We supply home therapy equipment to a large maker of medical aids, under a contract that is renewed each year. It wants a set for people with a weak right hand after a stroke: a pneumatic exercise glove, a mirror glove for the healthy left hand, and a pump unit for the table.

1. Volume: 20,000 sets a year.
2. The exercise glove fits right hands 170 to 185 mm long and 80 to 95 mm wide. A long finger measures about 100 mm from knuckle to tip.
3. It closes and opens the fingers and thumb under power, both ways. The fingers go from straight to at least 60° at the knuckle and 75° at the next joint.
4. It does this against 2 N of resistance at each fingertip.
5. The fastest stroke takes 2 seconds.
6. Duty: 200 strokes a day for two years, indoors, on warm skin.
7. The exercise glove weighs at most 200 g, the whole set at most 800 g.
8. The table unit stays within 150 x 130 x 80 mm with its lines unplugged. The hand may work 1 m away from it.
9. It runs for 2 hours on a charge, and charges from a 5 V USB-C charger.
10. The healthy hand can stop it at once. After a stop, a loss of power or a controller fault, the weak hand must come free. The limit on pressure must not depend on software.
11. In mirror mode the right hand closes when the left hand does.
12. The unit survives a fall from a 0.75 m table.
13. The maker moulds small plastic parts and sews gloves. It does not run thermoplastic elastomers, and sewing hands are its scarce labour. A leak found at test, or returned by our customer, must not cost a sewn glove: the drive on one finger must come off without unpicking a seam.

## Design

**What a weak hand asks**

1. *Load case.* 2 N at a fingertip 100 mm from the knuckle is 0.20 N m at the knuckle. The middle joint, about 55 mm from the tip, sees 0.11 N m. The knuckle therefore sizes the drive.

2. *Suction opens, pressure closes.* A return spring could open the hand, but at about 0.18 N m it would use up nearly all of the roughly 0.2 N m that pressure gives at a half-closed knuckle. It would also hold the hand after a stop. One air line that takes both pressure and suction avoids this.

**Air muscles on the back of the hand**

3. *Short bellows in chains.* The bellows lie on the backs of the digits, so the palm stays free. When they lengthen, the finger under them must bend. The wearer's joints are the pivots, and the glove needs no hinges. One bellows along the whole index finger would be 171 mm long. With the same folds it would buckle at about a twelfth of the load of a 49 mm one, as (171/49)² is 12. So there are 13 short bellows: three on each long finger, two on the thumb and two on the little finger, with hard tubes between them.

4. *Bore and lever.* The folds measure 19 mm over the crests and 11 mm at the roots. The effective area is π/4 × 14.5² = 165 mm². Suction of 75 kPa pulls 12.4 N. The chain's axis stands 11 mm above the cloth, about 22 mm above the knuckle's pivot, 19 mm above the middle joint's and 17 mm above the end joint's. Crests of 9.5 mm radius then clear the cloth by 1.5 mm.

5. *Rest shape.* Each bellows is blown in the bend of a half-closed hand, so its spring is shared between the two ends of the stroke. At a straight knuckle it takes 0.27 N/mm × 15.4 mm = 4.1 N. That leaves 8.2 N × 22 mm = 0.18 N m to open.

6. *Material.* The bellows are plasticised PVC, since the maker runs no thermoplastic elastomer. Joiner tubes, inlets and tip plugs are hard PVC, so solvent cement welds every neck to its seat over nearly 100 mm².

**Holding the chains without sewing them in**

7. *Wire anchors.* Eighteen anchors of 1.5 mm stainless spring wire carry the necks in eyes of 8.5 mm. Their feet snap sideways under the tongues of acetal patches that are sewn to the cloth. Chains sewn directly to the glove would have to be unpicked after every leak.

8. *Patches shaped by their load.* The thrust acts 11 to 13 mm above the cloth and tries to tip each patch. A joint patch spreads this over 15.4 or 18.4 mm, and a fingertip's sole is 20 to 21 mm long. The three cuff patches behind the long fingers' knuckle bellows are nearly flat underneath and lack the thick flanks of the others, so they are 1.1 mm thick in the middle instead of 0.8.

**Air to the wrist, weight on the table**

9. *Pump off the hand.* Pump and battery weigh 130 + 104 = 234 g, over the glove's whole limit. They go in the table unit, on a 6 x 4 mm polyurethane hose about 1.3 m long.

10. *One line for all digits.* A valve for each digit would add 5 × 0.8 W = 4 W and cut the running time from 2.8 to about 1.9 hours. Instead, a welded ABS manifold under the wrist bridge feeds five branch tubes, and all joints move together.

11. *Pump and valves.* A two-stage diaphragm pump gives 5 L/min, +130 and -80 kPa. Two three-way valves choose pressure or suction. A third is open to the air without current. The controller stops the pump at +110 and -75 kPa, and a mechanical relief valve opens at 125 kPa.

12. *Stop.* A red latching button cuts the battery's line ahead of pump, valves and regulator. The third valve then vents the glove whatever the controller does. Squeezing the hose plug's latches frees the hand too. A controller that hangs in mid-stroke would hold the hand until someone does either. So a watchdog circuit on the control board has its own transistor in the line to pump and valves. It conducts only while the controller's pulses reach it through a capacitor, which passes no steady signal. Within half a second of the last pulse the current is off and the glove vents. The controller's program, which the model lacks so far, must also withhold the pulses when the pressure doesn't follow its commands, as when a valve's transistor sticks.

13. *Mirror glove.* A bought membrane switch across the left palm closes as the fist does. Its lead ends in a 3.5 mm plug.

**Making 20,000 sets**

- Bellows (260,000 a year): extrusion blow moulding, as no rigid core would leave nine folds through a 7.4 mm neck.
- Inlets, joiners, hose plug and air socket: injection moulded on two core pins, with drafted bores.
- Patches: injection moulded acetal with two slides, which form the slot under the tongue.
- Anchors: bent from wire.
- Cloth, 1.5 mm foam faced with jersey: cut flat; the fitted panels are blocked on lasts. Seams lap by 6 mm.
- Case: two ABS shells. One slide forms all the ports in the bottom shell.
- Pump clamp and hold-down plates: stamped from galvanised strip.
- Bought: pump, valves, relief valve, 7.4 V 3400 mAh pack, sensor, switches, tubes, O-ring, screws and feet.

**Order of assembly and service**

1. Sew the cuff with its manifold base and first patches. Sew each finger panel's patch on while the panel is open, then close the finger.
2. Build each chain on the bench and test it at +125 and -75 kPa. A leak found here costs no glove.
3. Snap the chains in from the thumb's side.
4. Cement manifold and bridge into the base, then the branch tubes. Sew on the thumb flap last, over the fitted thumb tube; this seam is awkward to reach.
5. Lay pump, valves and battery in the bottom shell and clamp them. Fit boards and stop switch in the lid.
6. Stand the lid 60° open on the rim, push on the sensor tube and three plugs with different numbers of ways, and close the case with four screws.
7. For service, push a chain's feet out of their patches. Its branch tube is cemented, so it must be cut and renewed.

**Check against the brief**

- Volume: the processes suit it; sewing and chain-building labour is not costed, and must be before release.
- Hand sizes: to be tested on hands at both limits.
- Travel: 70° at the knuckle and 85° at the next joint, against 60° and 75°: met for a limp hand.
- 2 N at the fingertip: missed. Opening a straight long finger gives 0.18 N m / 0.10 m = 1.8 N. The bellows have no guide and arch when they push, which leaves about half of their thrust. In a tight fist I estimate only 0.06 to 0.11 N m at the knuckle. The soft, light chain exercises a hand but gives no firm grip. The bellows need a guide against arching, and the knuckle's must be blown for a more open hand, so that its spring takes less from opening. Both have to be worked out and measured, with the load on the patches.
- 2 s stroke: missed at full pressure. The bellows sweep 51 mL. Filling that to 2.1 bar absolute, and raising the 64 mL already in them by 1.1 bar, takes 177 mL of free air. That is 2.1 s at 5 L/min, before the hose and the pump's fall-off. A limp hand needs less pressure; to be tested. A larger pump is needed; it costs weight, room and power. With 16 mL more in the hose, and from a vented glove, it must average over 195 mL / 2 s = 5.9 L/min on the way to 110 kPa, and over (131 - 20) mL / 2 s = 3.3 L/min on the way to -75 kPa.
- Two years' duty: to be tested over 200 × 730 = 146,000 strokes at skin warmth. The patches' tongue roots are the weak spot, as every stroke bends them; their stress has yet to be worked out. The bellows' crests thin as they are blown, so their wall must be measured on first samples.
- Mass: 724 g for the set, of which about 170 g is the exercise glove. The limits are 800 and 200 g, but the set's estimate passes by under a tenth: not shown until weighed. The larger pump, any larger cells and the bellows' guide must share the 76 g that are left, with at most about 30 g of it on the glove. A pump half as heavy again would take 65 g, so it is open whether they can.
- Unit size: 135 x 115.2 x 71 mm over socket and stop button, within 150 x 130 x 80 mm: met as drawn; to be checked again with the larger pump and any larger cells.
- Hose reach: about 1.3 m for 1 m, met.
- Running time: 25.2 Wh / 9 W = 2.8 h, and 2.2 h once the battery has lost a fifth of its capacity: met with the pump as drawn. Cells of 2600 mAh would give 2.1 h, and a loss of just over 6% would use up that margin. With the larger pump it is open: the aged pack gives 25.2 Wh × 0.8 / 2 h = 10.1 W, only 1.1 W more than now. A pump that takes more than that needs larger cells. USB-C charging: met, as the boost charger takes 5 V × 2 A = 10 W and gives the pack 8.4 V × 1 A = 8.4 W.
- Stop and release: met for a loss of power, and for the button where the healthy hand reaches the unit. From 1 m away it may reach neither button nor hose plug: a second stop button, in series, must sit near the wearer. For a controller that stops, the watchdog frees the hand; to be tested before any trial on a patient, by halting the controller in mid-stroke both ways. Still missed if the program errs while its pulses go on: the hand then comes free only when the button is pressed or the hose is unplugged. A timer outside the controller must limit how long the third valve keeps its current. The vented folds still press with about 0.9 N at a straight fingertip; the buyer has yet to be asked whether that counts as free.
- Pressure limit without software: met by the relief valve as drawn; suction is limited by the pump's own -80 kPa. The larger pump must pull no deeper, and the relief valve must pass its whole flow.
- Mirror mode: to be tested with the control program. The switch gives on or off only.
- Fall from a table: to be tested.
- Drive off without unpicking: met, at the price of a new branch tube. Stripping the old tube's end off the manifold's spigot is to be tested: if the spigot breaks, the leak costs a sewn glove after all. So does a leak in the manifold, which is cemented into its sewn base: it needs a seat that lets go, and its own leak test on the bench.

**Open points**

The model that follows doesn't have these changes yet, and all hold up its release:
- letting go when the program errs while its pulses go on, also before any trial on a patient
- a stop button within the healthy hand's reach, likewise
- a manifold that comes out of its base
- fingertip force
- stroke time
- running time with the larger pump and an aged battery
- the set's mass with the heavier parts in it

design.py (build123d, millimetres) builds the pieces and their assembly, and ends with product, the parts list, where each made piece names the folder of its shop programs. Its other words: bodies: what moves as one, the first standing still; joins: how the copies of a body hold; joints: a tree, each at 0 in the pose drawn; cables: drawn only; order: each copy with the way it comes from, and how far; show: about six seconds of the product at work; stands: false if it is held, hung or bolted down; mounted: what a wall, door or bench holds; slings: cloth or cord fast to two bodies; yearly: how many are made in a year; spec: the ratings, loads, sizes and flows of such a product; drives: what moves each axis; tools: tool points with their payload. Part 1 of 3:

FILE: design.py
"""Pneumatic hand rehabilitation set: bellows glove for the right hand, mirror glove, pump unit."""

import functools
import math
from collections import defaultdict, namedtuple

from build123d import *


# ---------------------------------------------------------------- where the three units stand
HAND = Pos(-102, 76, 95) * Rot(0, 0, -56) * Rot(0, -9, 0) * Rot(29, 0, 0)  # x to the fingers, y to the thumb, z out of the back
FIST = Pos(75, 103, 102) * Rot(0, 0, -48) * Rot(0, -12, 0) * Rot(91, 0, 0)  # x to the knuckles, y to the thumb, z out of the palm
UNIT = Pos(202, 199, 0) * Rot(0, 0, -15)  # its ports face the wearer, +y
KNUCKLES = Rot(0, 35, 0)  # in the hand: x along the first finger bones

# ---------------------------------------------------------------- bellows chains
CREST_D, ROOT_D, NECK_D, NECK_BORE, BELLOWS_WALL = 19, 11, 8.4, 7.4, 0.5  # bore and wall
FOLDS, CREST_R, ROOT_R, NECK_IN, NECK_OUT = 9, 1, 0.5, 1.2, 3  # a neck's length inside and outside its eye
BELLOWS = {"Joint bellows": (43, 47), "Arched bellows": (49, 62), "Tip bellows": (42, 52)}
TUBE_D, TUBE_BORE, LONG, SHORT = 8, 4.4, 20, 17  # joiners, and their lengths from eye to eye
CEMENT_PLAY, SEAT_END, EYE_PLAY, EYE_GRIP = 0.05, 2.4, 0.1, 0.1
BEAD_D, INLET_TAIL, INLET_SOCKET, TIP_HEAD = 11.5, 2.5, 8, 1.2
HOSE_D, HOSE_BORE, SPIGOT_D, SPIGOT_BORE, SPIGOT_LONG, HOSE_GRIP = 6, 4, 4.5, 2.4, 7, 0.3  # tube 6 x 4, which bends to R 15
STAND = 11  # from the chain's axis down to the cloth
NAIL_STAND, NAIL_TILT = 13, 18  # a long finger's last bellows curls on over the fingertip: its eye stands higher, and leans forward
LEVERS = (22, 19, 17)  # from the chain's axis down to the wearer's joints, knuckle first
RELIEF, SUCTION, BELLOWS_RATE = 0.125, 0.075, 0.27  # MPa, and the folds' spring in N/mm; the glove closes with 0.11
# The folds have no guide, so against a stiff finger they arch: the share of pressure x area that is left to close the hand as drawn
THRUST_LEFT = {"Joint bellows": 0.55, "Arched bellows": 0.47, "Tip bellows": 0.55}
WIRE_D, WIRE_BEND, RAIL_HALF = 1.5, 2.2, 2.5
# Anchors: length of the foot, eyes, height of the first eye over the cloth and its lean, and -1 if the foot points back to the hand
Anchor = namedtuple("Anchor", "foot eyes stand lean hand")
ANCHORS = {"Long anchor": Anchor(LONG, 2, STAND, 0, 1), "Short anchor": Anchor(SHORT, 2, STAND, 0, 1),
           "Tip anchor": Anchor(10, 1, STAND, 0, 1), "Nail anchor": Anchor(14, 1, NAIL_STAND, NAIL_TILT, -1)}
# A patch is a curved sole that is sewn to the cloth, with a tongue over it; the anchor's foot slides under the tongue from the side, past a barb
SOLE_T, SOLE_FLAT, PATCH_RIM, PATCH_CORNER, TONGUE_T, TONGUE_EDGE, SLOT_PLAY, PATCH_BARB = 0.8, 5, 1, 2, 1.4, 0.6, 0.1, 0.5
SLOT_DRAFT, SLOT_CORNER = 0.6, WIRE_D / 2  # toward the tongue's root, which every stroke bends, the slot is as round as the wire
TIP_HAUNCH, TIP_RAMP = 0.6, 4.5  # a tip patch's short tongue thickens toward its root, and that runs out into the sole
CUFF_SOLE_T = 1.1  # a cuff patch takes a knuckle's whole thrust, and its flat sole has no thick flanks: it is thicker in the middle
NEEDLE_D, NEEDLE_IN, NEEDLE_PITCH = 1.2, 1.5, 3
# Patches: their anchor, where the sole begins and ends from the first eye, its width, and the radius of the cloth
PATCHES = {"Long patch": ("Long anchor", 0.8, LONG - 0.8, 16, 15), "Cuff patch": ("Long anchor", 0.8, LONG - 0.8, 17, 80), "Finger patch": ("Short anchor", 0.8, SHORT - 0.8, 16, 14),
           "Tip patch": ("Tip anchor", -10, 11, 15.5, 12.5), "Nail patch": ("Nail anchor", -0.4, 20, 15.5, 12.5)}

# at, yaw, pitch, roll: the first bellows' inlet in the hand. seat, twist: roll of the first and of the later anchors.
# wide, deep: half sizes of the cloth finger at knuckle and tip. sink: of the knuckle's cloth under the chain.
# joints, seams: how far along each bellows the wearer's joint lies, and the cloth's seam.
Digit = namedtuple("Digit", "at yaw pitch roll seat twist bellows joiners wide deep sink ranges joints seams")
THREE = ("Joint bellows", "Joint bellows", "Tip bellows")
FINGER_RANGES = ((-40, 30), (-45, 40), (-35, 20))  # 70, 85 and 55 degrees from the straight finger
LONG_FINGER = (FINGER_RANGES, (0.75, 0.75, 0.1), (0.65, 0.4, 0))
DIGITS = {
    "Thumb": Digit((63, 63, -24), 46, 38, -40, 0, 10, THREE[1:], (SHORT,), (13.5, 9), (12.5, 8), 0, ((-25, 20), (-35, 25)), (0.6, 0.5), (0.4, 0.25)),
    "Index": Digit((82.5, 35.5, 29), 4.5, -21, -6, -27, -8, ("Arched bellows", *THREE[1:]), (LONG, SHORT), (12.5, 9), (10, 7.5), 8, *LONG_FINGER),
    "Middle": Digit((81.5, 4.5, 35.5), 6, -15.5, -3, 0, -3.5, THREE, (LONG, LONG), (12.5, 9.5), (11.5, 8), 4, *LONG_FINGER),
    "Ring": Digit((78, -23, 31.5), 2.5, -13, 2, 15, -4.5, THREE, (LONG, SHORT), (12.5, 9), (10, 7.5), 4, *LONG_FINGER),
    "Little": Digit((79, -44.5, 16.5), -5.5, -5, 10, 44, -14, THREE[1:], (SHORT,), (10, 8.5), (9, 7), 4, FINGER_RANGES[:2], (0.3, 0.5), (0.55, 0.25)),
}
FINGERS = ("Index", "Middle", "Ring", "Little")  # the thumb closes beside the index finger
LONG_FINGERS = FINGERS[:3]

# ---------------------------------------------------------------- power glove cloth
# Both gloves are sewn from open panels, each with a flat pattern, and every seam is lapped by the allowance.
# A panel is drawn, and blocked on a last, in the shape that its seams and the hand give it
CLOTH, LINING, TAPE_T, ALLOWANCE = 1.5, 0.8, 0.8, 6
# The cuff's outside: x, y0, y1, z0
PALM = [(-19, -31, 30, -24, 21, 2.3), (0, -31, 30, -23, 19, 2.3), (19, -32, 29, -22, 16.5, 2.3), (38, -34, 28.5, -21, 15.5, 2.3), (57, -37, 31.5, -20, 17.3, 2.35),
        (76, -38, 40.5, -19, 22.5, 2.4), (95, -39.5, 45, -17, 25.5, 2), (114, -40, 46, -14, 20.5, 1.8), (133, -38, 44, -10, 10, 1.8)]
PALM_MID, UNDER_FULL = -2, 2.3
CUFF_LONG, BINDING_WIDE, BINDING_T = 84, 6, 0.6  # the first 28 of the cuff lie on the forearm
SIDE_SEAM, THUMB_SEAM, SLIT_Y, SLIT_WIDE = -7, 56, -8, 6  # the cuff's three palm panels are sewn on along its sides, and leave a slit from end to end
THREAD, ZIGZAG_WIDE, ZIGZAG_PITCH, ZIGZAG_Y = 0.5, 3.5, 2.5, (-34, 38)  # the stitching along the cuff's front edge
BACK_FROM, BACK_TO, BACK_LOW = 50, 80, 45  # the back of the hand, along and under the first finger bones
STRIP_DOWN = {**dict.fromkeys(LONG_FINGERS, 1.5), "Little": 1.2}  # a finger strip reaches so many half depths down the finger's sides
THENAR_LONG, WEB_AT, WEB_R, WEB_BLEND = 56, (57, 27, -11), 17.5, 3
TIP_STRAIGHT, NAIL_STRAIGHT, TIP_DOME = 11, -1, 6  # where the dome begins, from the last eye: on thumb and little finger, and on the long fingers
NAIL_ROWS = ((-20, -12), (-10, -3), (NAIL_STRAIGHT, 0))  # sections of a long finger's last bone, and their lean
ROW_PITCH = 7.9  # of the other sections
SEAM_TILT, CREASE = 6, 8  # slant of a digit's side seams against its bones, and how far past a seam the palm side's panel begins
# Straps: width, width at the round end, length of the free end, radius and angle of the fold, length of the sewn end
STRAPS = {"Thumb flap": (22, 12, 71, 4.2, 188, 26), "Palm strap": (20, 12, 30, 100, 18, 6)}
FLAP_AT = Pos(97, 55.5, -3) * Rot(0, 0, 12) * Rot(0, 2.5, 0) * Rot(-20, 0, 0)  # in the hand
PALM_STRAP_AT = Pos(71, -28, -15.1) * Rot(0, 0, 90) * Rot(0, 18.5, 0) * Rot(178, 0, 0)
STRAP_FROM, STRAP_TO, STRAP_TOP = 7, 27, 7  # wrist strap
TAPE_IN, PALM_TAPE_ARC, FLAP_TAPE = 1.5, 10, (-54, -30, 13)  # hook tapes: inside their straps' edges, angle under the palm strap, and from, to and width under the flap

# ---------------------------------------------------------------- wrist bridge and manifold
BRIDGE = Pos(23.5, 1.5, 0.5) * Rot(0, 6, 0) * Rot(17, 0, 0)  # in the hand
BRIDGE_TOP, BRIDGE_T, BRIDGE_FLAT, BRIDGE_END, BRIDGE_SLOPE, BRIDGE_KNEE = 37, 2, 27, 20, 30, 20
BRIDGE_BACK, BRIDGE_FRONT, BRIDGE_LOBE, BRIDGE_CORNER, BRIDGE_EDGE = -10, 11, 14, 3, 0.8
MANIFOLD_BACK, MANIFOLD_SEAM, MANIFOLD_WALL, TONGUE, RIDGE = -5, 3, 1.6, 1.1, 0.3
LID_SEAM = MANIFOLD_SEAM + RIDGE  # the lid is drawn standing on its ridge, which the weld melts
MANIFOLD_FRONT = LID_SEAM + MANIFOLD_WALL
MANIFOLD_CORNER, MANIFOLD_ROOT = 3, MANIFOLD_WALL / 2  # radii: of its outline, and in the corners between its walls
CHAMBER = [(-40, 19), (-40, 27), (-23, 35), (23, 35), (40, 27), (40, 7), (30, 7), (16, 24), (-20, 24), (-30, 19)]
# The manifold's foot stands in a socket on a base, which is curved like the cuff and sewn to it through holes round its rim
WRIST_AT, WRIST_R = (-15, -38), 56  # the cuff's back, as an arc in the bridge's frame
BASE_X, BASE_Y, BASE_T, BASE_CORNER, STITCH_D, STITCH_IN, STITCH_PITCH = (-15, 9), (-22, 18), 1.5, 4, 1.4, 2.2, 4
FOOT_FROM, FOOT_TO, FOOT_WALL, FOOT_RIM = -15, 11, 1.2, 23
BASE_ROOT, SOCKET_CORNER = BASE_T / 2, 1  # radii at the root of the socket's wall, and in its corners
FOOT_CORNER, FOOT_LEAD = 2.7, 0.5  # the foot's round ends and its lead-in clear them
OUTLETS = {"Index": (35, 12), "Middle": (7, 29.5), "Ring": (-16, 30.5), "Little": (-36, 25)}  # each in line with its inlet: no tube bends under R 18
REAR_PORTS = {"Thumb": (35, 20), "Supply": (-35, 24)}
SUPPLY_BOSS = 9  # the supply hose is cemented into a socket, which takes its pull and its bending
THUMB_LOOP = [(-15, 37, 44), (-30, 52, 37), (-28, 57, 4), (16, 40, -6)]  # in the hand
HOSE_COIL, LEAD_COIL = ((-70, 215), 54, 2), ((25, 215), 35, 3)
HOSE_DOWN, HOSE_RUN = [(-137, 88, 76), (-130, 155, 42)], [(-45, 308, 3.5), (70, 345, 3.5), (160, 345, 8)]
DRAFT, GLUE_GAP, PLAY = 1, 0.1, 0.3  # gap and play a side

# ---------------------------------------------------------------- mirror glove
FIST_ROWS = [(-16, -29, 30, -22, 17.5, 2.5), (0, -30, 31, -22, 17.5, 2.5), (16, -30, 36, -21, 17, 2.8), (32, -28, 46, -20, 15.5, 3.2), (48, -25, 60, -19, 13.5, 3.5),
             (64, -21, 70, -18, 11.5, 3.5), (80, -14, 69, -15, 6, 3.5), (96, 6, 52, -8, -1, 3.5)]
FIST_MID = -5
STUBS = [(79, 61.5), (88, 40.5), (88, 18.2), (78.5, -1.8)]  # the knuckles, index first
STUB_R, STUB_VALLEY, STUB_ROOT, STUB_END, FIST_FRONT = 12, 2.5, -5, 19, 87
STUB_FLARE = [(2, 7), (8, 3), (13, 0.6), (19, 0), (28, 0)]  # height, and how far the fingers' palm side has run out there
FINGER_WALL = (9, 2 * (STUB_R - STUB_VALLEY) - 4 * CLOTH + 0.6, 0.5)
FIST_THUMB = [((19, 6, -1), 13), ((21, 27, 1), 16.5), ((27, 48, 0), 15.5), ((35, 68, -3), 13.5), ((43, 87, -7), 12), ((49, 102, -10), 11.5)]  # centres and radii
FIST_THUMB_END, FIST_WEB_AT, FIST_WEB_R = 91, (39, 47, -3), 15
FIST_SIDE_SEAM, FIST_THUMB_SEAM, FIST_FINGER_SEAM = -8, 45, 81  # z, y and x of the seams between back, palm, thumb and the fingers' backs
GUSSET_LONG, GUSSET_WIDE, GUSSET_SLOT = 18, 9, 3
SWITCH_AT, SWITCH_SIZE, POCKET_SIZE = (56, 22, 11), (12, 34, 0.6), (20, 42, 4)  # palm switch and its pocket
MIRROR_LEAD_D = 1.5
LEAD_DOWN, LEAD_RUN = [(105, 49, 103), (115, 44, 94), (117, 45, 84), (94, 80, 71), (63, 111, 67), (30, 142, 62), (-2, 178, 36)], [(55, 290, 2), (150, 322, 2), (225, 325, 20)]

# ---------------------------------------------------------------- pump unit
CASE_L, CASE_W, CASE_H, CASE_R, CASE_DRAFT, WALL = 135, 115, 67, 24, 1.5, 2.4
UNDER, SEAM, BELLY_R, LID_R, LIP = 3, 60, 9, 3, 2
FLOOR, CEILING = UNDER + WALL, CASE_H - WALL - 0.6
PANEL_IN, PANEL_T = 4.5, 0.8
LID_KEY = (20, 8)  # a lug in the lid's rebate and its notch in the lip, so that the lid fits one way only: x and width
POSTS = [(x, y) for x in (-50, 50) for y in (-40, 40)]
POST_D, POST_BORE, POST_TOP, BOSS_D, BOSS_CORE = 9.2, 6.2, 54, 6, 2.8
PILOT, SCREW_HOLE, BOARD_HOLE, SCREW_LONG = 2.3, 3.4, 3.2, 9.5  # tapping screws 2.9 x 9.5
FEET = [(x, y) for x in (-37, 37) for y in (-40, 40)]
VENTS, VENT_SIZE = [(x, -40) for x in range(-20, 21, 8)], (2, 10)
RIB = 1.4
# The pump hangs in its rubber sleeve alone: its head stands clear of the valves and the floor
PUMP_X, PUMP_Z, PUMP_FACE, PUMP_HEAD, PUMP_MOTOR, PUMP_PORTS = -1.5, 24, -26, (34, 32), (27.6, 38), 7  # head and motor: diameter, length
SLEEVE_D, SLEEVE_BORE, SLEEVE_FROM, SLEEVE_LONG, CRADLES = 33, 27, 12, 30, (18, 39)
CLAMP_T, CLAMP_WIDE, CLAMP_Y, CLAMP_HOLES, CLAMP_EARS, CLAMP_END = 1, 11, 33, 21.5, PUMP_Z + 5, 26
SQUEEZE = 0.5  # of the sleeve's wall, in its cradle and under its clamp
PLATE_T, PAD_T, PAD_SQUEEZE = 1.5, 3, 1  # the plates hold valves and battery down through foam
NIPPLE_D, NIPPLE_BORE, NIPPLE_LONG, NIPPLE_BARB = 4.3, 2.2, 6, 0.25
LINE_D, LINE_BORE, LINK_LONG = 6, 3, 17  # silicone tube 6 x 3
NOZZLE_D, NOZZLE_BORE, SENSE_D, SENSE_BORE = 3.2, 1.2, 5, 2  # the pressure sensor's nozzle, and its silicone tube 5 x 2
VALVE_XS = {"pressure": -26.5, "suction": -40.5, "dump": -54.5}
AIR_Z, VALVE_SIDE, VALVE_HEAD, VALVE_COIL, VALVE_RIBS = 17.5, 13, 10, 20, (-12, 0)
VALVE_REAR = PUMP_FACE + VALVE_HEAD + VALVE_COIL
VALVE_TOP = AIR_Z + VALVE_SIDE / 2
VALVE_PLATE_Z = VALVE_TOP + PAD_T - PAD_SQUEEZE
VALVE_SCREWS = [(-33.5, -31), (-33.5, 10)]
RAIL_D, RAIL_STUB, RAIL_BORE, RAIL_WALL, RAIL_FROM, RAIL_TO, STOPPER_T, SOCKET_X = 6.6, 3.5, 4.4, 1.4, -58.5, -23, 1.2, -33.5  # distributor
RAIL_CRADLE = -47.5
RAIL_Y = VALVE_REAR + LINK_LONG + RAIL_STUB
SOCKET_ROOT, SOCKET_FACE, SOCKET_D, SOCKET_BORE, SOCKET_DEEP, FLANGE_D, FLANGE_T = RAIL_Y + RAIL_STUB + LINK_LONG, 57.7, 11, 8.4, 10.5, 14, 1.6
PLUG_NOSE, PLUG_GRIP, PLUG_D, GROOVE_AT, RING_BORE, RING_CORD = 10, 14, 10.4, -6, 5, 2  # the O-ring is greased, and squeezed by 15%
PLUG_WAIST = 9  # where its bore is narrowest
# The plug's two latches hook behind the case's wall: inner face, thickness, width, the hook's face and tip along the plug, and its catch
LATCH_IN, LATCH_T, LATCH_WIDE, HOOK_AT, HOOK_TIP, HOOK_CATCH = 9, 1.8, 6, -4.2, -7.8, 0.8
HOOK_NARROW, WINDOW_FLARE = 3, 1  # the hooks' tips and the windows' mouths lead each other in
YOKE_FROM, YOKE_TO, YOKE_HALF = 11, 13.4, 12
LATCH_EDGE = LATCH_IN + LATCH_T + 0.2  # of the windows in the wall
CELL_D, PACK_LONG, PACK_X, PACK_RIBS = 18.6, 68, 42.5, (-20, 20)  # two 18650 cells side by side
PADS = {"Battery pad": (12, 50, 1), "Valve pad": (40, 8, 1)}
PACK_SCREWS = [(37, -37.6), (37, 37.6)]  # their bosses stop the pack endwise
PACK_PLATE_Z = FLOOR + CELL_D + PAD_T - PAD_SQUEEZE
BOARD_T, BOARD_Z = 1.6, 54
CONTROL_BOX, CONTROL_SCREWS = (-43, -42, 43, 30), [(x, y) for x in (-39, 39) for y in (-38, 26)]
CHARGE_BOX, CHARGE_SCREWS = (-15, 32, 43, 54), [(-11, 50), (39, 36)]
DISPLAY_AT, DISPLAY_SIZE = (0, -20), (50.3, 19, 8)  # four digits of 0.56 inch
WINDOW = (58, 27, 3)
WINDOW_HOLE = (WINDOW[0] + 2 * PLAY, WINDOW[1] + 2 * PLAY, WINDOW[2] + PLAY)
KEYS, KEY_D, KEY_WELL = [(x, 12) for x in range(-32, 33, 16)], 8, 11
SENSOR_AT, SENSOR_SIDE, SENSOR_HIGH = (VALVE_XS["pressure"], RAIL_Y), 10.4, 9
SENSE_X, SENSE_LOOP = -46, [(-47, 21, 39), (-51, 9, 46), (-54, -10, 47), (-47, -25, 47), (-33, -21, 47), (-27.5, -4, 42), (-25.5, 10, 33), (-25.5, 18, 31)]  # 150 long
# JST XH headers under the boards: ways, x, y. The three that are plugged as the case is closed all differ, so that no two can be swapped.
# The battery's plug alone has four ways, so it can't take the link's place and get round the fuse or the thermistor's cut-off
HEADERS = {"valves": (6, -15, -37), "pump": (2, 16, 25), "battery": (4, 15, 36), "stop": (2, 38, -24), "supply": (3, 28, 25), "output": (3, 28, 36)}
HEADER_NAMES = {2: "Two way header", 3: "Three way header", 4: "Four way header", 6: "Six way header"}
# The stop switch is a latching push button for a 12 mm hole: thread, bezel and button as diameter and height, and its nut across flats and thick
STOP_AT, STOP_THREAD, STOP_BEZEL, STOP_BUTTON, STOP_NUT, STOP_PITCH, STOP_TRAVEL, STOP_TAGS = (54, 0), (12, 15), (15, 2), (10, 4), (14, 2), 0.75, 2, (5, 4)
STOP_HOLE = STOP_THREAD[0] + PLAY
LAMP_AT, LAMP_HOLE = (-5.3, 52.3), 2  # the charging lamp, and the hole that it shines through
HEADER_PITCH, HEADER_SIZE, LEAD_D = 2.5, (4.9, 5.75, 9.8), 1.2
JACK_X, JACK_SIZE, JACK_NOSE, JACK_HOLE, JACK_PIN = 14, (6, 12, 5), (4.6, 2), 8.4, (3.5, 14)  # 3.5 mm jack PJ-320D
JACK_PEGS, PEG_HOLE = [(JACK_X, 44), (JACK_X, 51)], 1.5
USB_X, USB_SIZE, USB_HOLE = 31, (8.94, 7.3, 3.2), (13.4, 7.4)  # USB-C socket, and room for its plug's body


# ================================================================ geometry shared by the pieces
def sin(degrees):
    return math.sin(math.radians(degrees))


def cos(degrees):
    return math.cos(math.radians(degrees))


def tan(degrees):
    return math.tan(math.radians(degrees))


def spot(place, x=0, y=0, z=0):
    """A point of a frame."""
    return (place * Pos(x, y, z)).position


def way(place, x=0, y=0, z=0):
    """A direction of a frame."""
    return (spot(place, x, y, z) - spot(place)).normalized()


def along_bellows(kind, s):
    """The frame on a bellows' axis, s past its first eye; straight beyond both eyes."""
    length, angle = BELLOWS[kind]
    inside = min(max(s, 0), length)
    radius, turn = length / math.radians(angle), angle * inside / length
    return Pos(radius * sin(turn), 0, radius * (cos(turn) - 1)) * Rot(0, turn, 0) * Pos(s - inside, 0, 0)


@functools.cache
def spans(name):
    """For each bellows of a digit: its kind, how far along the chain it starts, and the frames of its two eyes in the hand."""
    d = DIGITS[name]
    start, s, out = Pos(d.at) * Rot(0, 0, d.yaw) * Rot(0, d.pitch, 0) * Rot(d.roll, 0, 0), 0, []
    for k, (kind, joiner) in enumerate(zip(d.bellows, (*d.joiners, 0))):
        length = BELLOWS[kind][0]
        end = start * along_bellows(kind, length) * Rot(0 if k else d.twist, 0, 0)
        out.append((kind, s, start, end))
        start, s = end * Pos(joiner, 0, 0), s + length + joiner
    return out


def over_joint(name, k):
    """The frame on a bellows' axis under which the wearer's joint lies."""
    kind, _, start, _ = spans(name)[k]
    return start * along_bellows(kind, BELLOWS[kind][0] * DIGITS[name].joints[k])


def under_eye(anchor):
    """The frame on the cloth under an anchor's first eye, x along its foot."""
    return Pos(0, 0, -ANCHORS[anchor].stand) * Rot(0, ANCHORS[anchor].lean, 0)


def nail(name):
    """The frame on the cloth under a digit's last eye, x to the fingertip."""
    eye = spans(name)[-1][3]
    return eye * Pos(0, 0, -NAIL_STAND) * Rot(0, -NAIL_TILT, 0) if name in LONG_FINGERS else eye * Pos(0, 0, -STAND)


def oval(place, y0, y1, z0, z1, mid, full=(2.2, 2.2)):
    """A closed section across x, widest at height mid; full: 2 is an ellipse, above and below."""
    points = []
    for k in range(20):
        c, s = cos(18 * k - 90), sin(18 * k - 90)
        power, high = (2 / full[0], z1 - mid) if s > 0 else (2 / full[1], z0 - mid)
        points.append(spot(place, 0, (y0 + y1) / 2 + (y1 - y0) / 2 * math.copysign(round(abs(c), 9) ** power, c), mid + high * round(abs(s), 9) ** power))
    return Wire([Edge.make_spline(points, periodic=True, parameters=list(range(21)))])


def hand_last(rows, inset, mid, frame=Pos()):
    """The last of a palm, lofted through its rows and made smaller all round by inset."""
    sections = []
    for k, row in enumerate(rows):
        a, b = rows[max(k - 1, 0)], rows[min(k + 1, len(rows) - 1)]
        sizes = [row[i] + inset * math.hypot(1, (b[i] - a[i]) / (b[0] - a[0])) * (1 if i % 2 else -1) for i in range(1, 5)]
        sections.append(oval(frame.inverse() * Pos(row[0], 0, 0), *sizes, mid, (row[5], UNDER_FULL)))
    return Solid.make_loft(sections)


def palm_last(inset, frame=Pos(), tuck=0):
    return hand_last([(x, y0 + tuck, y1 - tuck, *rest) for x, y0, y1, *rest in PALM], inset, PALM_MID, frame)


@functools.cache
def digit_rows(name):
    """A digit's sections in the hand, as frame, half width and half depth; and the rows at which its seams lie."""
    d, chain = DIGITS[name], spans(name)
    knuckle, last = BELLOWS[chain[0][0]][0], chain[-1][1] + BELLOWS[chain[-1][0]][0] + TIP_STRAIGHT * (name not in LONG_FINGERS)
    ends = [begins + share * BELLOWS[kind][0] for (kind, begins, _, _), share in zip(chain, d.seams)] + [last] * (name not in LONG_FINGERS)
    stations, seams, rows = [-THENAR_LONG if name == "Thumb" else 0], [], []
    for end in ends:
        first, count = stations[-1], round((end - stations[-1]) / ROW_PITCH)
        stations += [first + (end - first) * (i + 1) / count for i in range(count)]
        seams.append(len(stations) - 1)
    for s in stations:
        kind, begins, start, _ = [c for c in chain if c[1] <= max(s, 0)][-1]
        root = cos(90 * min(max(s / knuckle, 0), 1)) ** 2  # 1 at the cuff, 0 from the second anchor on
        swing = (d.seat - d.twist) * root  # the root lies under the first anchor, in the palm
        place = start * along_bellows(kind, s - begins) * Rot(0 if begins else d.twist + swing, 0, 0)
        wide, deep = (a + (b - a) * max(s, 0) / last for a, b in (d.wide, d.deep))
        wide -= d.sink and 4 * root**2
        thenar = cos(40 * min(s, 0) ** 2 / THENAR_LONG**2)  # the ball of the thumb runs out in the palm
        rows.append((place * Pos(0, 0, -STAND - deep - d.sink * root) * Rot(-swing, 0, 0), wide * thenar, deep * thenar))
    if name in LONG_FINGERS:
        rows += [(nail(name) * Pos(x, 0, 0) * Rot(0, lean, 0) * Pos(0, 0, -d.deep[1]), d.wide[1], d.deep[1]) for x, lean in NAIL_ROWS]
    return rows, seams


def drawn_in(places, outlines, insets):
    """Sections as y0, y1, z0, z1, each made smaller by its inset, square to the skin that runs through them."""
    smaller = []
    for i, inset in enumerate(insets):
        sizes = []
        for side, axis in enumerate("yyzz"):
            a, b = (spot(places[i].inverse() * places[k], **{axis: outlines[k][side]}) for k in (max(i - 1, 0), min(i + 1, len(places) - 1)))
            sizes.append(outlines[i][side] + (-1) ** side * inset * math.hypot(1, getattr(b - a, axis.upper()) / (b - a).X))
        smaller.append(sizes)
    return smaller


@functools.cache
def digit_last(name, inset, tuck=None):
    """The last of a digit in the hand, which ends in a dome; up to the seam tuck it is one cloth smaller."""
    rows, seams = digit_rows(name)
    places = [row[0] for row in rows]
    outlines = drawn_in(places, [(-wide, wide, -deep, deep) for _, wide, deep in rows], [CLOTH * (tuck is not None and i <= seams[tuck]) for i in range(len(rows))])
    outlines = drawn_in(places, outlines, [inset] * len(rows))
    sections = [oval(place, *sizes, 0) for place, sizes in zip(places, outlines)]
    for turn in (22, 42, 60, 76):
        sections.append(oval(places[-1] * Pos((TIP_DOME - inset) * sin(turn), 0, 0), *[size * cos(turn) for size in outlines[-1]], 0))
    return Solid.make_loft(sections)


def trim(x=(-300, 300), y=(-300, 300), z=(-300, 300)):
    """What a cloth piece keeps between its cut edges."""
    return Solid.make_box(x[1] - x[0], y[1] - y[0], z[1] - z[0], Plane((x[0], y[0], z[0])))


# A cloth panel: what gives its last for an inset, its edges as for trim, and the inset of its outer face. Two panels that lap lie one cloth apart
Panel = namedtuple("Panel", "last edges inset", defaults=(0,))


def panel_faces(panel, under):
    """The last so far under a panel's outer face, cut at the panel's edges: its skin, and its cut faces."""
    faces = (trim(**panel.edges) & panel.last(panel.inset + under)).faces()
    cuts = [face for face in faces.filter_by(GeomType.PLANE) if any(abs(getattr(face.center(), axis.upper()) - at) < 0.01 for axis, ends in panel.edges.items() for at in ends)]
    return [face for face in faces if face not in cuts], cuts


def make_panel(name):
    (outside, cuts), (inside, openings) = (panel_faces(PANELS[name], under) for under in (0, CLOTH))
    with BuildPart() as cloth:
        add(Solid(Shell([*outside, *inside, *(Sketch(cuts) - openings).faces()])).fix())
    return cloth.part


def flat(corners):
    """An outline from its corners, anticlockwise; a third figure rounds the corner."""
    with BuildSketch() as outline:
        Polygon(*[c[:2] for c in corners], align=None)
        for x, y, radius in (c for c in corners if len(c) == 3):
            fillet(outline.vertices().sort_by_distance((x, y, 0))[0], radius)
    return outline.sketch


def turned(profile, axis=Axis.X):
    """A solid of revolution from (along, diameter) corners."""
    corners = [(a, d / 2, 0) if axis == Axis.X else (d / 2, 0, a) for a, d in profile]
    return Solid.revolve(Face(Wire.make_polygon(corners)), 360, axis)


def coil(centre, radius, turns, d):
    """Points down a coil of hose or lead, from its -x side clockwise to the table."""
    steps = 8 * turns + 1
    return [(centre[0] - radius * cos(45 * k), centre[1] + radius * sin(45 * k), (d + 1) * (0.5 + (steps - k) / 8)) for k in range(steps + 1)]


def tube(start, end, between=(), d=HOSE_D, bore=HOSE_BORE):
    """A hose that leaves the frame start along its x, and enters the frame end along its x: through points, or in one bow."""
    a, b = spot(start, SPIGOT_LONG), spot(end, -SPIGOT_LONG)
    reach = SPIGOT_LONG + (b - a).length / 3
    if between:
        run = Edge.make_spline([a, *between, b], tangents=[way(start, 1), way(end, 1)], scale=False)
    else:
        run = Edge.make_bezier(a, spot(start, reach), spot(end, -reach), b)
    path = Wire([Edge.make_line(spot(start), a), run, Edge.make_line(b, spot(end))])
    across = Plane(spot(start), z_dir=way(start, 1))
    return Solid.sweep(Face(Wire.make_circle(d / 2, across), [Wire.make_circle(bore / 2, across)]), path)


# ================================================================ power glove: cloth
def seam_at(name, k, frame):
    """Where a digit's seam crosses its back, in a frame."""
    rows, seams = digit_rows(name)
    place, _, deep = rows[seams[k]]
    return spot(frame.inverse() * place, z=deep)


@functools.cache
def cuff_last(inset, tuck=0):
    """tuck draws in its sides, for the panels that go under the cuff there. The thumb's root is one cloth smaller, as the web panel laps over it."""
    with BuildPart() as last:
        add(palm_last(inset, tuck=tuck))
        add(Pos(WEB_AT) * Rot(0, 0, -90) * Solid.make_sphere(WEB_R - inset - tuck))
        fillet(last.faces().filter_by(GeomType.SPHERE).edges().filter_by(GeomType.BSPLINE), WEB_BLEND + inset)
        add(digit_last("Thumb", inset + CLOTH))
    return last.part


def under_cuff(inset):
    return cuff_last(inset, CLOTH)


# The cuff opens along the palm and is laid round the hand; its outside is loop pile for the hook tapes
THUMB_SIDE = dict(y=(SLIT_Y + SLIT_WIDE / 2, 150), z=(round(seam_at("Thumb", 0, Pos()).Z), SIDE_SEAM + ALLOWANCE))
PANELS = {
    "Cuff": Panel(cuff_last, dict(x=(0, CUFF_LONG), z=(SIDE_SEAM, 150))),
    "Palm panel": Panel(under_cuff, dict(x=(0, CUFF_LONG), y=(-150, SLIT_Y - SLIT_WIDE / 2), z=(-150, SIDE_SEAM + ALLOWANCE))),
    "Thumb panel": Panel(under_cuff, dict(x=(0, THUMB_SEAM + ALLOWANCE), **THUMB_SIDE)),
    "Thumb web": Panel(cuff_last, dict(x=(THUMB_SEAM, CUFF_LONG), **THUMB_SIDE), -CLOTH),
}


def band(inset, thickness, **edges):
    """A strip of cloth round the wrist; inset is that of its inner face."""
    with BuildPart() as strip:
        add(palm_last(inset - thickness))
        add(palm_last(inset), mode=Mode.SUBTRACT)
        add(trim(**edges), mode=Mode.INTERSECT)
    return strip.part


def make_cuff_binding():
    """Binds the cuff's edge at the wrist."""
    with BuildPart() as binding:
        add(band(0, BINDING_T, x=(0, BINDING_WIDE)))
        add(trim(y=(SLIT_Y - SLIT_WIDE / 2, SLIT_Y + SLIT_WIDE / 2), z=(-150, SIDE_SEAM)), mode=Mode.SUBTRACT)
    return binding.part


# The wrist strap is sewn on the little finger's side, drawn across the slit, and hooked on the thumb's side
PANELS["Wrist strap"] = Panel(palm_last, dict(x=(STRAP_FROM, STRAP_TO), z=(-50, STRAP_TOP)), -CLOTH - TAPE_T / 2)


def make_wrist_tape():
    return band(TAPE_T / 2, TAPE_T, x=(STRAP_FROM + TAPE_IN, STRAP_TO - TAPE_IN), y=(SLIT_Y + SLIT_WIDE, 50), z=(-50, STRAP_TOP - TAPE_IN))


def back_last(inset):
    """The palm, one cloth smaller so that it tucks under the cuff, with the four knuckles standing out of it."""
    return palm_last(CLOTH + inset, KNUCKLES) + [KNUCKLES.inverse() * digit_last(name, inset) for name in FINGERS]


# A digit's panels, bone by bone: the one on its back, and the one that laps over it from the palm side. A finger's first bone is bare there, and so is each crease
BONES = {name: [("strip", None)] * (name != "Thumb") + [("sleeve", "loop")] * (name != "Little") + [("pocket", "pad")] for name in DIGITS}


def bone(name, k):
    """The frame of a bone's panels in the hand; their side seams lie at z = 0."""
    (rows, seams), back = digit_rows(name), BONES[name][k][0]
    if back == "strip":
        return KNUCKLES
    if back == "sleeve":
        return spans(name)[k][3] * Pos(0, 0, -STAND - rows[seams[k]][2] - 1) * Rot(0, -SEAM_TILT, 0)
    return nail(name) * Pos(0, 0, -DIGITS[name].deep[1] - 1) * Rot(0, -SEAM_TILT * (name not in LONG_FINGERS), 0)


def bone_panels(name, k):
    (back, palm), frame = BONES[name][k], bone(name, k)
    last = lambda tuck: lambda inset: frame.inverse() * digit_last(name, inset, tuck)
    start, end = round(seam_at(name, k, frame).X), 300 if back == "pocket" else math.floor(seam_at(name, k + 1, frame).X)
    if back == "strip":
        top = spot(frame.inverse() * spans(name)[0][3], LONG / 2, 0, -STAND).Z
        return {f"{name} strip": Panel(last(k), dict(x=(BACK_TO - ALLOWANCE, end), z=(round(top - STRIP_DOWN[name] * DIGITS[name].deep[0]), 150)))}
    return {f"{name} {back}": Panel(last(k), dict(x=(start - ALLOWANCE, end), z=(-ALLOWANCE / 2, 150))),
            f"{name} {palm}": Panel(last(None), dict(x=(start + CREASE * (k > 0), DIGITS[name].joiners[k] - 3 if back == "sleeve" else end), z=(-150, ALLOWANCE / 2)), -CLOTH)}


PANELS["Hand back"] = Panel(back_last, dict(x=(BACK_FROM, BACK_TO), z=(BACK_LOW, 150)))
PANELS.update(panel for name in DIGITS for k in range(len(BONES[name])) for panel in bone_panels(name, k).items())


def strap_corners(kind):
    """The free end, which tapers to a round tip."""
    wide, narrow, free = STRAPS[kind][:3]
    return [(0, wide / 2), (-free, narrow / 2, narrow / 2), (-free, -narrow / 2, narrow / 2), (0, -wide / 2)]


def make_strap(kind):
    wide, _, _, radius, angle, sewn = STRAPS[kind]
    with BuildPart() as strap:
        extrude(flat(strap_corners(kind)), CLOTH)
        with BuildSketch(Plane.YZ):
            Rectangle(wide, CLOTH, align=(Align.CENTER, Align.MIN))
        revolve(axis=Axis((0, 0, -radius), (0, 1, 0)), revolution_arc=angle)
        with Locations(Pos(0, 0, -radius) * Rot(0, angle, 0) * Pos(0, 0, radius)):
            Box(sewn, wide, CLOTH, align=(Align.MIN, Align.CENTER, Align.MIN))
    return strap.part


def make_palm_tape():
    """Inside the palm strap's bow, on the little finger's side of the slit."""
    wide, _, _, radius = STRAPS["Palm strap"][:4]
    with BuildPart() as tape:
        with BuildSketch(Plane.YZ):
            Rectangle(wide - 2 * TAPE_IN, TAPE_T, align=(Align.CENTER, Align.MAX))
        revolve(axis=Axis((0, 0, -radius), (0, 1, 0)), revolution_arc=PALM_TAPE_ARC)
    return tape.part


def make_flap_tape():
    start, end, wide = FLAP_TAPE
    with BuildPart() as tape:
        with BuildSketch():
            with Locations(((start + end) / 2, 0)):
                RectangleRounded(end - start, wide, 2)
        extrude(amount=-TAPE_T)
    return tape.part


def make_flap_stitching():
    """Round the hook tape, on the flap's outside."""
    start, end, wide = FLAP_TAPE
    with BuildPart() as stitching:
        with BuildSketch(Plane.XY.offset(CLOTH - THREAD / 2)):
            with Locations(((start + end) / 2, 0)):
                RectangleRounded(end - start - TAPE_IN, wide - TAPE_IN, 2)
                RectangleRounded(end - start - TAPE_IN - 2 * THREAD, wide - TAPE_IN - 2 * THREAD, 2 - THREAD, mode=Mode.SUBTRACT)
        extrude(amount=THREAD)
    return stitching.part


def make_cuff_stitching():
    """A zigzag from the cuff's edge onto the back of the hand."""
    back, stitches = palm_last(CLOTH), []
    for k in range(round(2 * (ZIGZAG_Y[1] - ZIGZAG_Y[0]) / ZIGZAG_PITCH) + 1):
        point, _ = back.find_intersection_points(Axis((CUFF_LONG + ZIGZAG_WIDE * (k % 2), ZIGZAG_Y[0] + k * ZIGZAG_PITCH / 2, 100), (0, 0, -1)))[0]
        stitches.append(Wire.make_rect(3 * THREAD, THREAD, Plane(point + (0, 0, THREAD / 4), (1, 0, 0), (0, 1, 0))))
    with BuildPart() as stitching:
        add(Solid.make_loft(stitches, ruled=True))
    return stitching.part


# ================================================================ power glove: patches
SLOT_HIGH = WIRE_D + SLOT_PLAY
RAIL_UP, TONGUE_UP, PATCH_HIGH = SOLE_T + SLOT_HIGH / 2, SOLE_T + SLOT_HIGH, SOLE_T + SLOT_HIGH + TONGUE_T
TIP_BOW = BELLOWS["Tip bellows"][0] / math.radians(BELLOWS["Tip bellows"][1]) - STAND  # radius of the cloth under a last bellows


def along_cloth(kind, section, reach):
    """A section across x, drawn along the cloth under a patch: straight, but bowed where a tip patch runs back under its bellows."""
    face, bow = (Plane.YZ * section).face(), Axis((0, 0, -TIP_BOW), (0, 1, 0))
    behind = Solid.make_loft([face.outer_wire().rotate(bow, turn) for turn in range(-30, 1, 10)]) if kind == "Tip patch" else Solid.extrude(face, (-reach, 0, 0))
    return Solid.extrude(face, (reach, 0, 0)) + behind


def under_sole(kind, y):
    """The height of a sole's underside, y from its middle."""
    radius, thick = PATCHES[kind][-1], CUFF_SOLE_T if kind == "Cuff patch" else SOLE_T
    return SOLE_T - thick + math.sqrt(radius**2 - y**2) - radius


def tongue_ends(kind):
    """The tongue's round ends lie in the wire's bends, and stop the anchor lengthwise; past a single eye it covers the foot's cross leg."""
    anchor = ANCHORS[PATCHES[kind][0]]
    start = WIRE_BEND * tan(45 - anchor.lean / 2) - RAIL_UP * tan(anchor.lean) - TONGUE_T
    return start, anchor.foot - start if anchor.eyes == 2 else anchor.foot + 1


def patch_slot(kind, side):
    """Half of the room under a tongue, drafted from its middle to one end; where the wire bends up to an eye, it follows round that end."""
    front, rear = tongue_ends(kind)
    half, reach, top = (rear - front - SLOT_PLAY) / 2, 50, PATCH_HIGH + TONGUE_T
    if side < 0 or ANCHORS[PATCHES[kind][0]].eyes == 2:
        roof = [(reach, top), (half, top), (half, TONGUE_UP + half * tan(SLOT_DRAFT), TONGUE_T)]
    else:
        roof = [(reach, TONGUE_UP + reach * tan(SLOT_DRAFT))]
    corners = [(0, TONGUE_UP), (0, SOLE_T), (reach, SOLE_T - reach * tan(SLOT_DRAFT)), *roof]
    outline = flat([((front + rear) / 2 + side * x, *rest) for x, *rest in corners[::side]])
    with BuildPart() as slot:
        extrude(Plane.XZ * outline, RAIL_HALF + SLOT_HIGH / 2, both=True)
        fillet(slot.faces().sort_by(Axis.Y)[0].edges() - slot.faces().sort_by(Axis.X)[::side][0].edges(), SLOT_CORNER)
    return slot.part


def make_patch(kind):
    """Along x from its anchor's first eye, with the cloth at z = 0. A fingertip's sole is as long as the last bone, and turns the bellows' moment into a couple of 8 N."""
    (name, start, end, wide, radius), (front, rear) = PATCHES[kind], tongue_ends(kind)
    anchor, slot, side = ANCHORS[name], RAIL_HALF + SLOT_HIGH / 2, wide / 2 + 0.2
    edge, root_top = under_sole(kind, side), PATCH_HIGH + TIP_HAUNCH * (kind == "Tip patch")
    with BuildSketch() as sole:
        with BuildLine():
            ThreePointArc((-side, edge), (0, under_sole(kind, 0)), (side, edge))
            Polyline((side, edge), (side, edge + PATCH_RIM), (SOLE_FLAT, SOLE_T), (-SOLE_FLAT, SOLE_T), (-side, edge + PATCH_RIM), (-side, edge))
        make_face()
    catch = [(slot - 0.2, TONGUE_UP), (slot, TONGUE_UP - PATCH_BARB), (slot + 0.3, TONGUE_UP - PATCH_BARB), (SOLE_FLAT - 0.1, TONGUE_UP + 0.1)]
    with BuildPart() as patch:
        with BuildSketch():
            with Locations(((start + end) / 2, 0)):
                RectangleRounded(end - start, wide, PATCH_CORNER)
                with GridLocations(NEEDLE_PITCH, wide - 2 * NEEDLE_IN, int((end - start - 1) / NEEDLE_PITCH), 2):
                    Circle(NEEDLE_D / 2, mode=Mode.SUBTRACT)
        extrude(amount=radius, both=True)
        add(along_cloth(kind, sole.sketch, 30), mode=Mode.INTERSECT)
        with BuildSketch(Plane.YZ.offset(front)):
            Polygon((-SOLE_FLAT, TONGUE_UP), *catch, (SOLE_FLAT - 0.1, PATCH_HIGH - TONGUE_EDGE), (SOLE_FLAT - 0.9, PATCH_HIGH), (0.8 - SOLE_FLAT, root_top), (-SOLE_FLAT, root_top - TONGUE_EDGE), align=None)
        tongue = extrude(amount=rear - front, mode=Mode.PRIVATE)
        bends = [front + TONGUE_T, rear - TONGUE_T if anchor.eyes == 2 else rear + TONGUE_T]
        with BuildSketch(Plane.XZ):
            with Locations((sum(bends) / 2, PATCH_HIGH)):
                SlotCenterToCenter(bends[1] - bends[0], 2 * TONGUE_T)
                Rectangle(bends[1] - bends[0], 2 * PATCH_HIGH)
        add(tongue & extrude(amount=wide, both=True, mode=Mode.PRIVATE))
        # The tongue's root runs out to the round ends, where the wire bears; a single eye's cross leg lies behind it
        add(tongue & trim(y=(-SOLE_FLAT, -RAIL_HALF)))
        add(trim((front, rear if anchor.eyes == 2 else anchor.foot - SLOT_HIGH / 2), (-SOLE_FLAT, -RAIL_HALF), (SOLE_T, TONGUE_UP)))
        if kind == "Tip patch":
            with BuildSketch(Plane.XZ.offset(RAIL_HALF)):
                Polygon((front - TIP_RAMP, 0), (front, 0), (front, root_top - TONGUE_EDGE), align=None)
            extrude(amount=SOLE_FLAT - RAIL_HALF)
        add([patch_slot(kind, side) for side in (-1, 1)], mode=Mode.SUBTRACT)
        if anchor.hand < 0:
            mirror(about=Plane.XZ, mode=Mode.REPLACE)
    return patch.part


# ================================================================ power glove: chains
def fold_arcs(length, wall):
    """The rounded roots and crests of a bellows, so far under its outside: each as its place along the axis and three points, between straight flanks."""
    pitch = (length - 2 * NECK_IN - ROOT_R) / FOLDS
    first, root, crest = NECK_IN + ROOT_R / 2, (ROOT_D / 2 + ROOT_R, -ROOT_R - wall), (CREST_D / 2 - CREST_R, CREST_R - wall)
    neck = (NECK_D / 2 + ROOT_R, root[1])
    circles = [(NECK_IN, *neck), *[(first + k * pitch / 2, *(crest if k % 2 else root)) for k in range(1, 2 * FOLDS)], (length - NECK_IN, *neck)]
    flanks = [0, *[math.degrees(math.atan2(b[1] - a[1], b[0] - a[0]) + math.asin((b[2] - a[2]) / math.dist(a[:2], b[:2]))) for a, b in zip(circles, circles[1:])], 0]
    return [(s, [(-bend * sin(turn), 0, -r - bend * cos(turn)) for turn in (a, (a + b) / 2, b)]) for (s, r, bend), a, b in zip(circles, flanks, flanks[1:])]


def on_chord(kind):
    """A bellows' own frame, seen from its first eye: x runs to its second."""
    return Rot(0, BELLOWS[kind][1] / 2, 0)


def bellows_skin(kind, inside=False, tail=0):
    """The folds, outside or inside, as rings along the bent axis; tail lengthens both necks."""
    length, neck = BELLOWS[kind][0], (NECK_BORE if inside else NECK_D) / 2
    frame = lambda s: on_chord(kind).inverse() * along_bellows(kind, s)
    ring = lambda s, point: Edge.make_circle(-point[2], Plane(frame(s) * Pos(point[0], 0, 0) * Rot(0, 90, 0)))
    arcs, mouth = fold_arcs(length, BELLOWS_WALL * inside), [-NECK_OUT - tail, 0]
    runs = [*[(s, [(0, 0, -neck)]) for s in mouth], *arcs, *[(length - s, [(0, 0, -neck)]) for s in mouth[::-1]]]
    rounds = [frame(s) * Face.revolve(Edge.make_three_point_arc(*points), 360, Axis.X) for s, points in arcs]
    flanks = [Face.make_surface_from_curves(ring(s, before[-1]), ring(t, after[0])) for (s, before), (t, after) in zip(runs, runs[1:])]
    return Solid(Shell([*rounds, *flanks, *[Face(Wire(ring(s, points[0]))) for s, points in (runs[0], runs[-1])]])).fix()


def make_bellows(kind):
    with BuildPart() as bellows:
        add(bellows_skin(kind))
        add(bellows_skin(kind, inside=True, tail=1), mode=Mode.SUBTRACT)
    return bellows.part


# A neck's seat, from the shoulder that it stops on to its lead-in. Solvent cement welds the neck to it all round, over 95 mm2
SEAT_D, EYE_D, TIP_RIM = NECK_BORE - CEMENT_PLAY, NECK_D + EYE_PLAY, -(WIRE_D + EYE_PLAY) / 2
SEAT = [(-NECK_OUT - 0.02, TUBE_D), (-NECK_OUT, SEAT_D), (SEAT_END - 1, SEAT_D), (SEAT_END, SEAT_D - 0.7)]


def make_joiner(length):
    mouth = TUBE_BORE + 2 * tan(DRAFT / 2) * (length / 2 + SEAT_END)
    with BuildPart() as joiner:
        add(turned([(-SEAT_END, mouth), *[(-x, d) for x, d in SEAT[::-1]], *[(length + x, d) for x, d in SEAT], (length + SEAT_END, mouth), (length / 2, TUBE_BORE)]))
    return joiner.part


def make_inlet():
    """Takes the branch tube in a socket; it is pushed through its anchor's eyes until its bead meets the first, which grips it."""
    socket, floor, grip = HOSE_D - HOSE_GRIP, INLET_SOCKET - INLET_TAIL, EYE_D + EYE_GRIP
    bead = [(-INLET_TAIL, grip), (-1.9, BEAD_D), (-WIRE_D / 2 - 0.1, BEAD_D), (-WIRE_D / 2, grip), (1, grip), (2.5, TUBE_D)]
    bore = [(LONG + SEAT_END, TUBE_BORE), (floor, TUBE_BORE - 0.4), (floor, socket - 0.1), (0.5 - INLET_TAIL, socket + 0.05), (-INLET_TAIL, HOSE_D + 0.4)]
    with BuildPart() as inlet:
        add(turned([*bead, *[(LONG + x, d) for x, d in SEAT], *bore]))
    return inlet.part


def make_tip_plug():
    """Shuts a chain, x into the bellows from its last eye. The hard stem fills the neck, and the cap's rim bears on the wire, which takes the pull."""
    face, groove = -NECK_OUT - TIP_HEAD, SEAT_D + 2
    cap = [(face, 0), (face, BEAD_D - 3), (face + 1, BEAD_D - 0.1), (TIP_RIM, BEAD_D), (TIP_RIM, groove + 0.1), (-NECK_OUT, groove), (-NECK_OUT, SEAT_D)]
    with BuildPart() as plug:
        add(turned([*cap, (SEAT_END - 1, SEAT_D - 0.08), SEAT[-1], (SEAT_END, TUBE_BORE + 0.2), (-NECK_OUT, TUBE_BORE), (-NECK_OUT, 0)]))
    return plug.part


EYE_R = (EYE_D + WIRE_D) / 2
WAIST = math.degrees(math.acos((RAIL_HALF + WIRE_BEND) / (EYE_R + WIRE_BEND)))

def anchor_moves(kind):
    """An anchor's wire: its start, heading and first side, and its feeds, turns and bends. A single eye's foot ends in a cross leg."""
    (foot, eyes, stand, lean, hand), patch = ANCHORS[kind], under_eye(kind)
    corner, heel = WIRE_BEND * tan(45 - lean / 2), RAIL_UP * tan(lean)
    leg = stand - RAIL_UP / cos(lean) - corner - (EYE_R + WIRE_BEND) * sin(WAIST)
    loop = [("BEND", WAIST, WIRE_BEND), ("TURN", 180), *[("BEND", 90 + WAIST, EYE_R)] * 2, ("TURN", 180), ("BEND", WAIST, WIRE_BEND)]
    eye = [("BEND", 90 - lean, WIRE_BEND), ("FEED", leg), ("TURN", -90 * hand), *loop, ("FEED", leg), ("TURN", 90 * hand), ("BEND", 90 - lean, WIRE_BEND)]
    if eyes == 2:
        first = foot / 2 - 0.5
        rest = [("FEED", foot - 2 * corner), *eye, ("FEED", first - corner)]
    else:
        first = foot - WIRE_D
        rest = [("FEED", foot + heel - corner - WIRE_BEND), ("TURN", 90 * hand), ("BEND", 90, WIRE_BEND), ("FEED", RAIL_HALF + SOLE_FLAT - WIRE_BEND - 0.6)]
    return spot(patch, first, -hand * RAIL_HALF, RAIL_UP), way(patch, -1), way(patch, z=1), [("FEED", first + heel - corner), *eye, *rest]


def make_anchor(kind):
    here, heading, toward, moves = anchor_moves(kind)
    across, edges = Plane(here, z_dir=heading), []
    for word, amount, *radius in moves:
        if word == "FEED":
            edges.append(Edge.make_line(here, here := here + heading * amount))
        elif word == "TURN":
            toward = toward * cos(amount) + heading.cross(toward) * sin(amount)
        else:
            middle, end = (here + (heading * sin(a) + toward * (1 - cos(a))) * radius[0] for a in (amount / 2, amount))
            edges.append(Edge.make_three_point_arc(here, middle, end))
            here, heading, toward = end, heading * cos(amount) + toward * sin(amount), toward * cos(amount) - heading * sin(amount)
    with BuildPart() as anchor:
        with BuildSketch(across):
            Circle(WIRE_D / 2)
        sweep(path=Wire(edges))
    return anchor.part


# ================================================================ power glove: bridge, manifold, tubes
def bridge_below(drop):
    """All that lies under the bridge's top face lowered by drop, past its ends."""
    knee, top, run = BRIDGE_FLAT - drop * tan(BRIDGE_SLOPE / 2), BRIDGE_TOP - drop, 50
    with BuildPart() as below:
        with BuildSketch(Plane.YZ) as profile:
            Polygon((-knee - run, top - run * tan(BRIDGE_SLOPE)), (-knee - run, -30), (knee + run, -30), (knee + run, top - run * tan(BRIDGE_SLOPE)), (knee, top), (-knee, top), align=None)
            fillet(profile.vertices().group_by(Axis.Y)[-1], BRIDGE_KNEE - drop)
        extrude(amount=50, both=True)
    return below.part


def make_bridge():
    half, lobe = BRIDGE_FLAT + BRIDGE_END * cos(BRIDGE_SLOPE), BRIDGE_FLAT - 4
    side = [(BRIDGE_FRONT, lobe - 5), (BRIDGE_LOBE, lobe + 2), (BRIDGE_LOBE, half), (BRIDGE_BACK, half)]
    with BuildPart() as bridge:
        with BuildSketch() as plan:
            Polygon(*side, *[(x, -y) for x, y in side[::-1]], align=None)
            fillet(plan.vertices(), BRIDGE_CORNER)
        extrude(amount=BRIDGE_TOP + 1)
        add(bridge_below(0), mode=Mode.INTERSECT)
        top = bridge.faces().filter_by(lambda face: face.normal_at().Z > 0.5)
        fillet([edge for edge in top.edges() if sum(edge in face.edges() for face in top) == 1], BRIDGE_EDGE)
        add(bridge_below(BRIDGE_T), mode=Mode.SUBTRACT)
        # Two ribs straddle the manifold
        with BuildSketch(Plane.XY.offset(BRIDGE_TOP - BRIDGE_T)):
            with Locations((MANIFOLD_BACK - 0.7, -4.5), (MANIFOLD_FRONT + 0.7, -4.5)):
                Rectangle(1.2, 14)
        extrude(amount=-2)
    return bridge.part


def chamber_outline(inset):
    with BuildSketch() as outline:
        Polygon(*CHAMBER[::-1], align=None)
        if inset:
            offset(amount=-inset, kind=Kind.INTERSECTION)
        fillet(outline.vertices(), MANIFOLD_CORNER - inset)
    return outline.sketch


def spigot(d, bore, length=SPIGOT_LONG):
    """A smooth spigot along +x, with a lead-in."""
    return turned([(0, bore), (0, d), (length - 1, d - 0.12), (length, d - 0.5), (length, bore + 0.1)])


def wrist_roll(lift):
    """All that lies under the cuff's back raised by lift."""
    return Solid.make_cylinder(WRIST_R + lift, 100, Plane((-50, *WRIST_AT), z_dir=(1, 0, 0)))


def over_wrist(y, lift):
    return (y, WRIST_AT[1] + math.sqrt((WRIST_R + lift) ** 2 - (y - WRIST_AT[0]) ** 2))


def stitch_holes():
    (x0, x1), (y0, y1) = ((low + STITCH_IN, high - STITCH_IN) for low, high in (BASE_X, BASE_Y))
    row = lambda low, high: [(low + high) / 2 + STITCH_PITCH * (k - (n - 1) / 2) for n in [int((high - low) / STITCH_PITCH)] for k in range(n)]
    return [(x, y) for x in (x0, x1) for y in row(y0, y1)] + [(x, y) for x in row(x0, x1) for y in (y0, y1)]


def foot_socket(wall):
    """The socket's mouth, grown by wall."""
    grow = 2 * GLUE_GAP + wall
    with BuildSketch(Plane.XY.offset(FOOT_RIM)) as outline:
        with Locations(((MANIFOLD_BACK + MANIFOLD_SEAM) / 2, (FOOT_FROM + FOOT_TO) / 2)):
            RectangleRounded(MANIFOLD_SEAM - MANIFOLD_BACK + 2 * grow, FOOT_TO - FOOT_FROM + 2 * grow, SOCKET_CORNER + wall)
    return outline.sketch


def make_manifold_base():
    with BuildPart() as base:
        with BuildSketch():
            with Locations((sum(BASE_X) / 2, sum(BASE_Y) / 2)):
                RectangleRounded(BASE_X[1] - BASE_X[0], BASE_Y[1] - BASE_Y[0], BASE_CORNER)
            with Locations(*stitch_holes()):
                Circle(STITCH_D / 2, mode=Mode.SUBTRACT)
        extrude(amount=FOOT_RIM)
        add(wrist_roll(BASE_T), mode=Mode.INTERSECT)
        extrude(foot_socket(FOOT_WALL), -FOOT_RIM, taper=-0.6)
        add(extrude(foot_socket(0), -FOOT_RIM, taper=0.6, mode=Mode.PRIVATE) - wrist_roll(BASE_T), mode=Mode.SUBTRACT)
        walls = base.faces().filter_by(lambda face: face.bounding_box().max.Z > FOOT_RIM - GLUE_GAP)
        fillet(walls.edges().filter_by(lambda edge: edge.bounding_box().max.Z < FOOT_RIM - GLUE_GAP), BASE_ROOT)
        add(wrist_roll(0), mode=Mode.SUBTRACT)
    return base.part


def foot_outline(inset, top):
    """The foot across x, from its curved sole up to top."""
    y0, y1 = FOOT_FROM + inset, FOOT_TO - inset
    sole = [over_wrist(y, BASE_T + 0.05 + inset) for y in (y0, (y0 + y1) / 2, y1)]
    with BuildSketch() as outline:
        with BuildLine():
            ThreePointArc(*sole)
            Polyline(sole[-1], (y1, top), (y0, top), sole[0])
        make_face()
        fillet(outline.vertices(), FOOT_CORNER - inset)
    return outline.sketch


def make_manifold_body():
    seam, depth, under = Plane.YZ.offset(MANIFOLD_SEAM), MANIFOLD_SEAM - MANIFOLD_BACK, CHAMBER[-2][1]
    socket, edge = HOSE_D - HOSE_GRIP, MANIFOLD_ROOT + MANIFOLD_WALL
    supply = turned([(-edge, 0), (-edge, SUPPLY_BOSS + 0.1), (SPIGOT_LONG, SUPPLY_BOSS - 0.3), (SPIGOT_LONG, HOSE_D + 0.8), (SPIGOT_LONG - 1, socket + 0.05), (0, socket - 0.1), (0, 0)])
    foot_top = CHAMBER[2][1] - MANIFOLD_WALL
    lead_in = extrude(seam * foot_outline(FOOT_LEAD, foot_top), 2 * FOOT_LEAD, dir=(-1, 0, 0), taper=-45)
    with BuildSketch() as outline:
        add([chamber_outline(0), foot_outline(0, foot_top)])
        fillet([outline.vertices().sort_by_distance((y, under, 0))[0] for y in (FOOT_FROM, FOOT_TO)], MANIFOLD_ROOT)
    with BuildPart() as body:
        extrude(seam * outline.sketch, depth, dir=(-1, 0, 0), taper=DRAFT)
        fillet(body.faces().sort_by(Axis.X)[0].edges(), edge)
        add(trim((MANIFOLD_SEAM - 2 * FOOT_LEAD, MANIFOLD_SEAM), (FOOT_FROM - 1, FOOT_TO + 1), (0, FOOT_RIM + GLUE_GAP)) - lead_in, mode=Mode.SUBTRACT)
        for (y, z), mouth in zip(REAR_PORTS.values(), (spigot(SPIGOT_D, SPIGOT_BORE), supply)):
            add(Pos(MANIFOLD_BACK, y, z) * Rot(0, 0, 180) * mouth)
        for room in (chamber_outline(MANIFOLD_WALL), foot_outline(MANIFOLD_WALL, under)):
            extrude(seam * room, depth - MANIFOLD_WALL, dir=(-1, 0, 0), taper=DRAFT, mode=Mode.SUBTRACT)
            fillet(body.faces(Select.LAST).sort_by(Axis.X)[0].edges(), MANIFOLD_ROOT)
        with BuildSketch(Plane.YZ.offset(MANIFOLD_BACK)):
            for at, bore in zip(REAR_PORTS.values(), (SPIGOT_BORE, HOSE_BORE)):
                with Locations(at):
                    Circle(bore / 2)
        extrude(amount=MANIFOLD_WALL, mode=Mode.SUBTRACT)
    return body.part
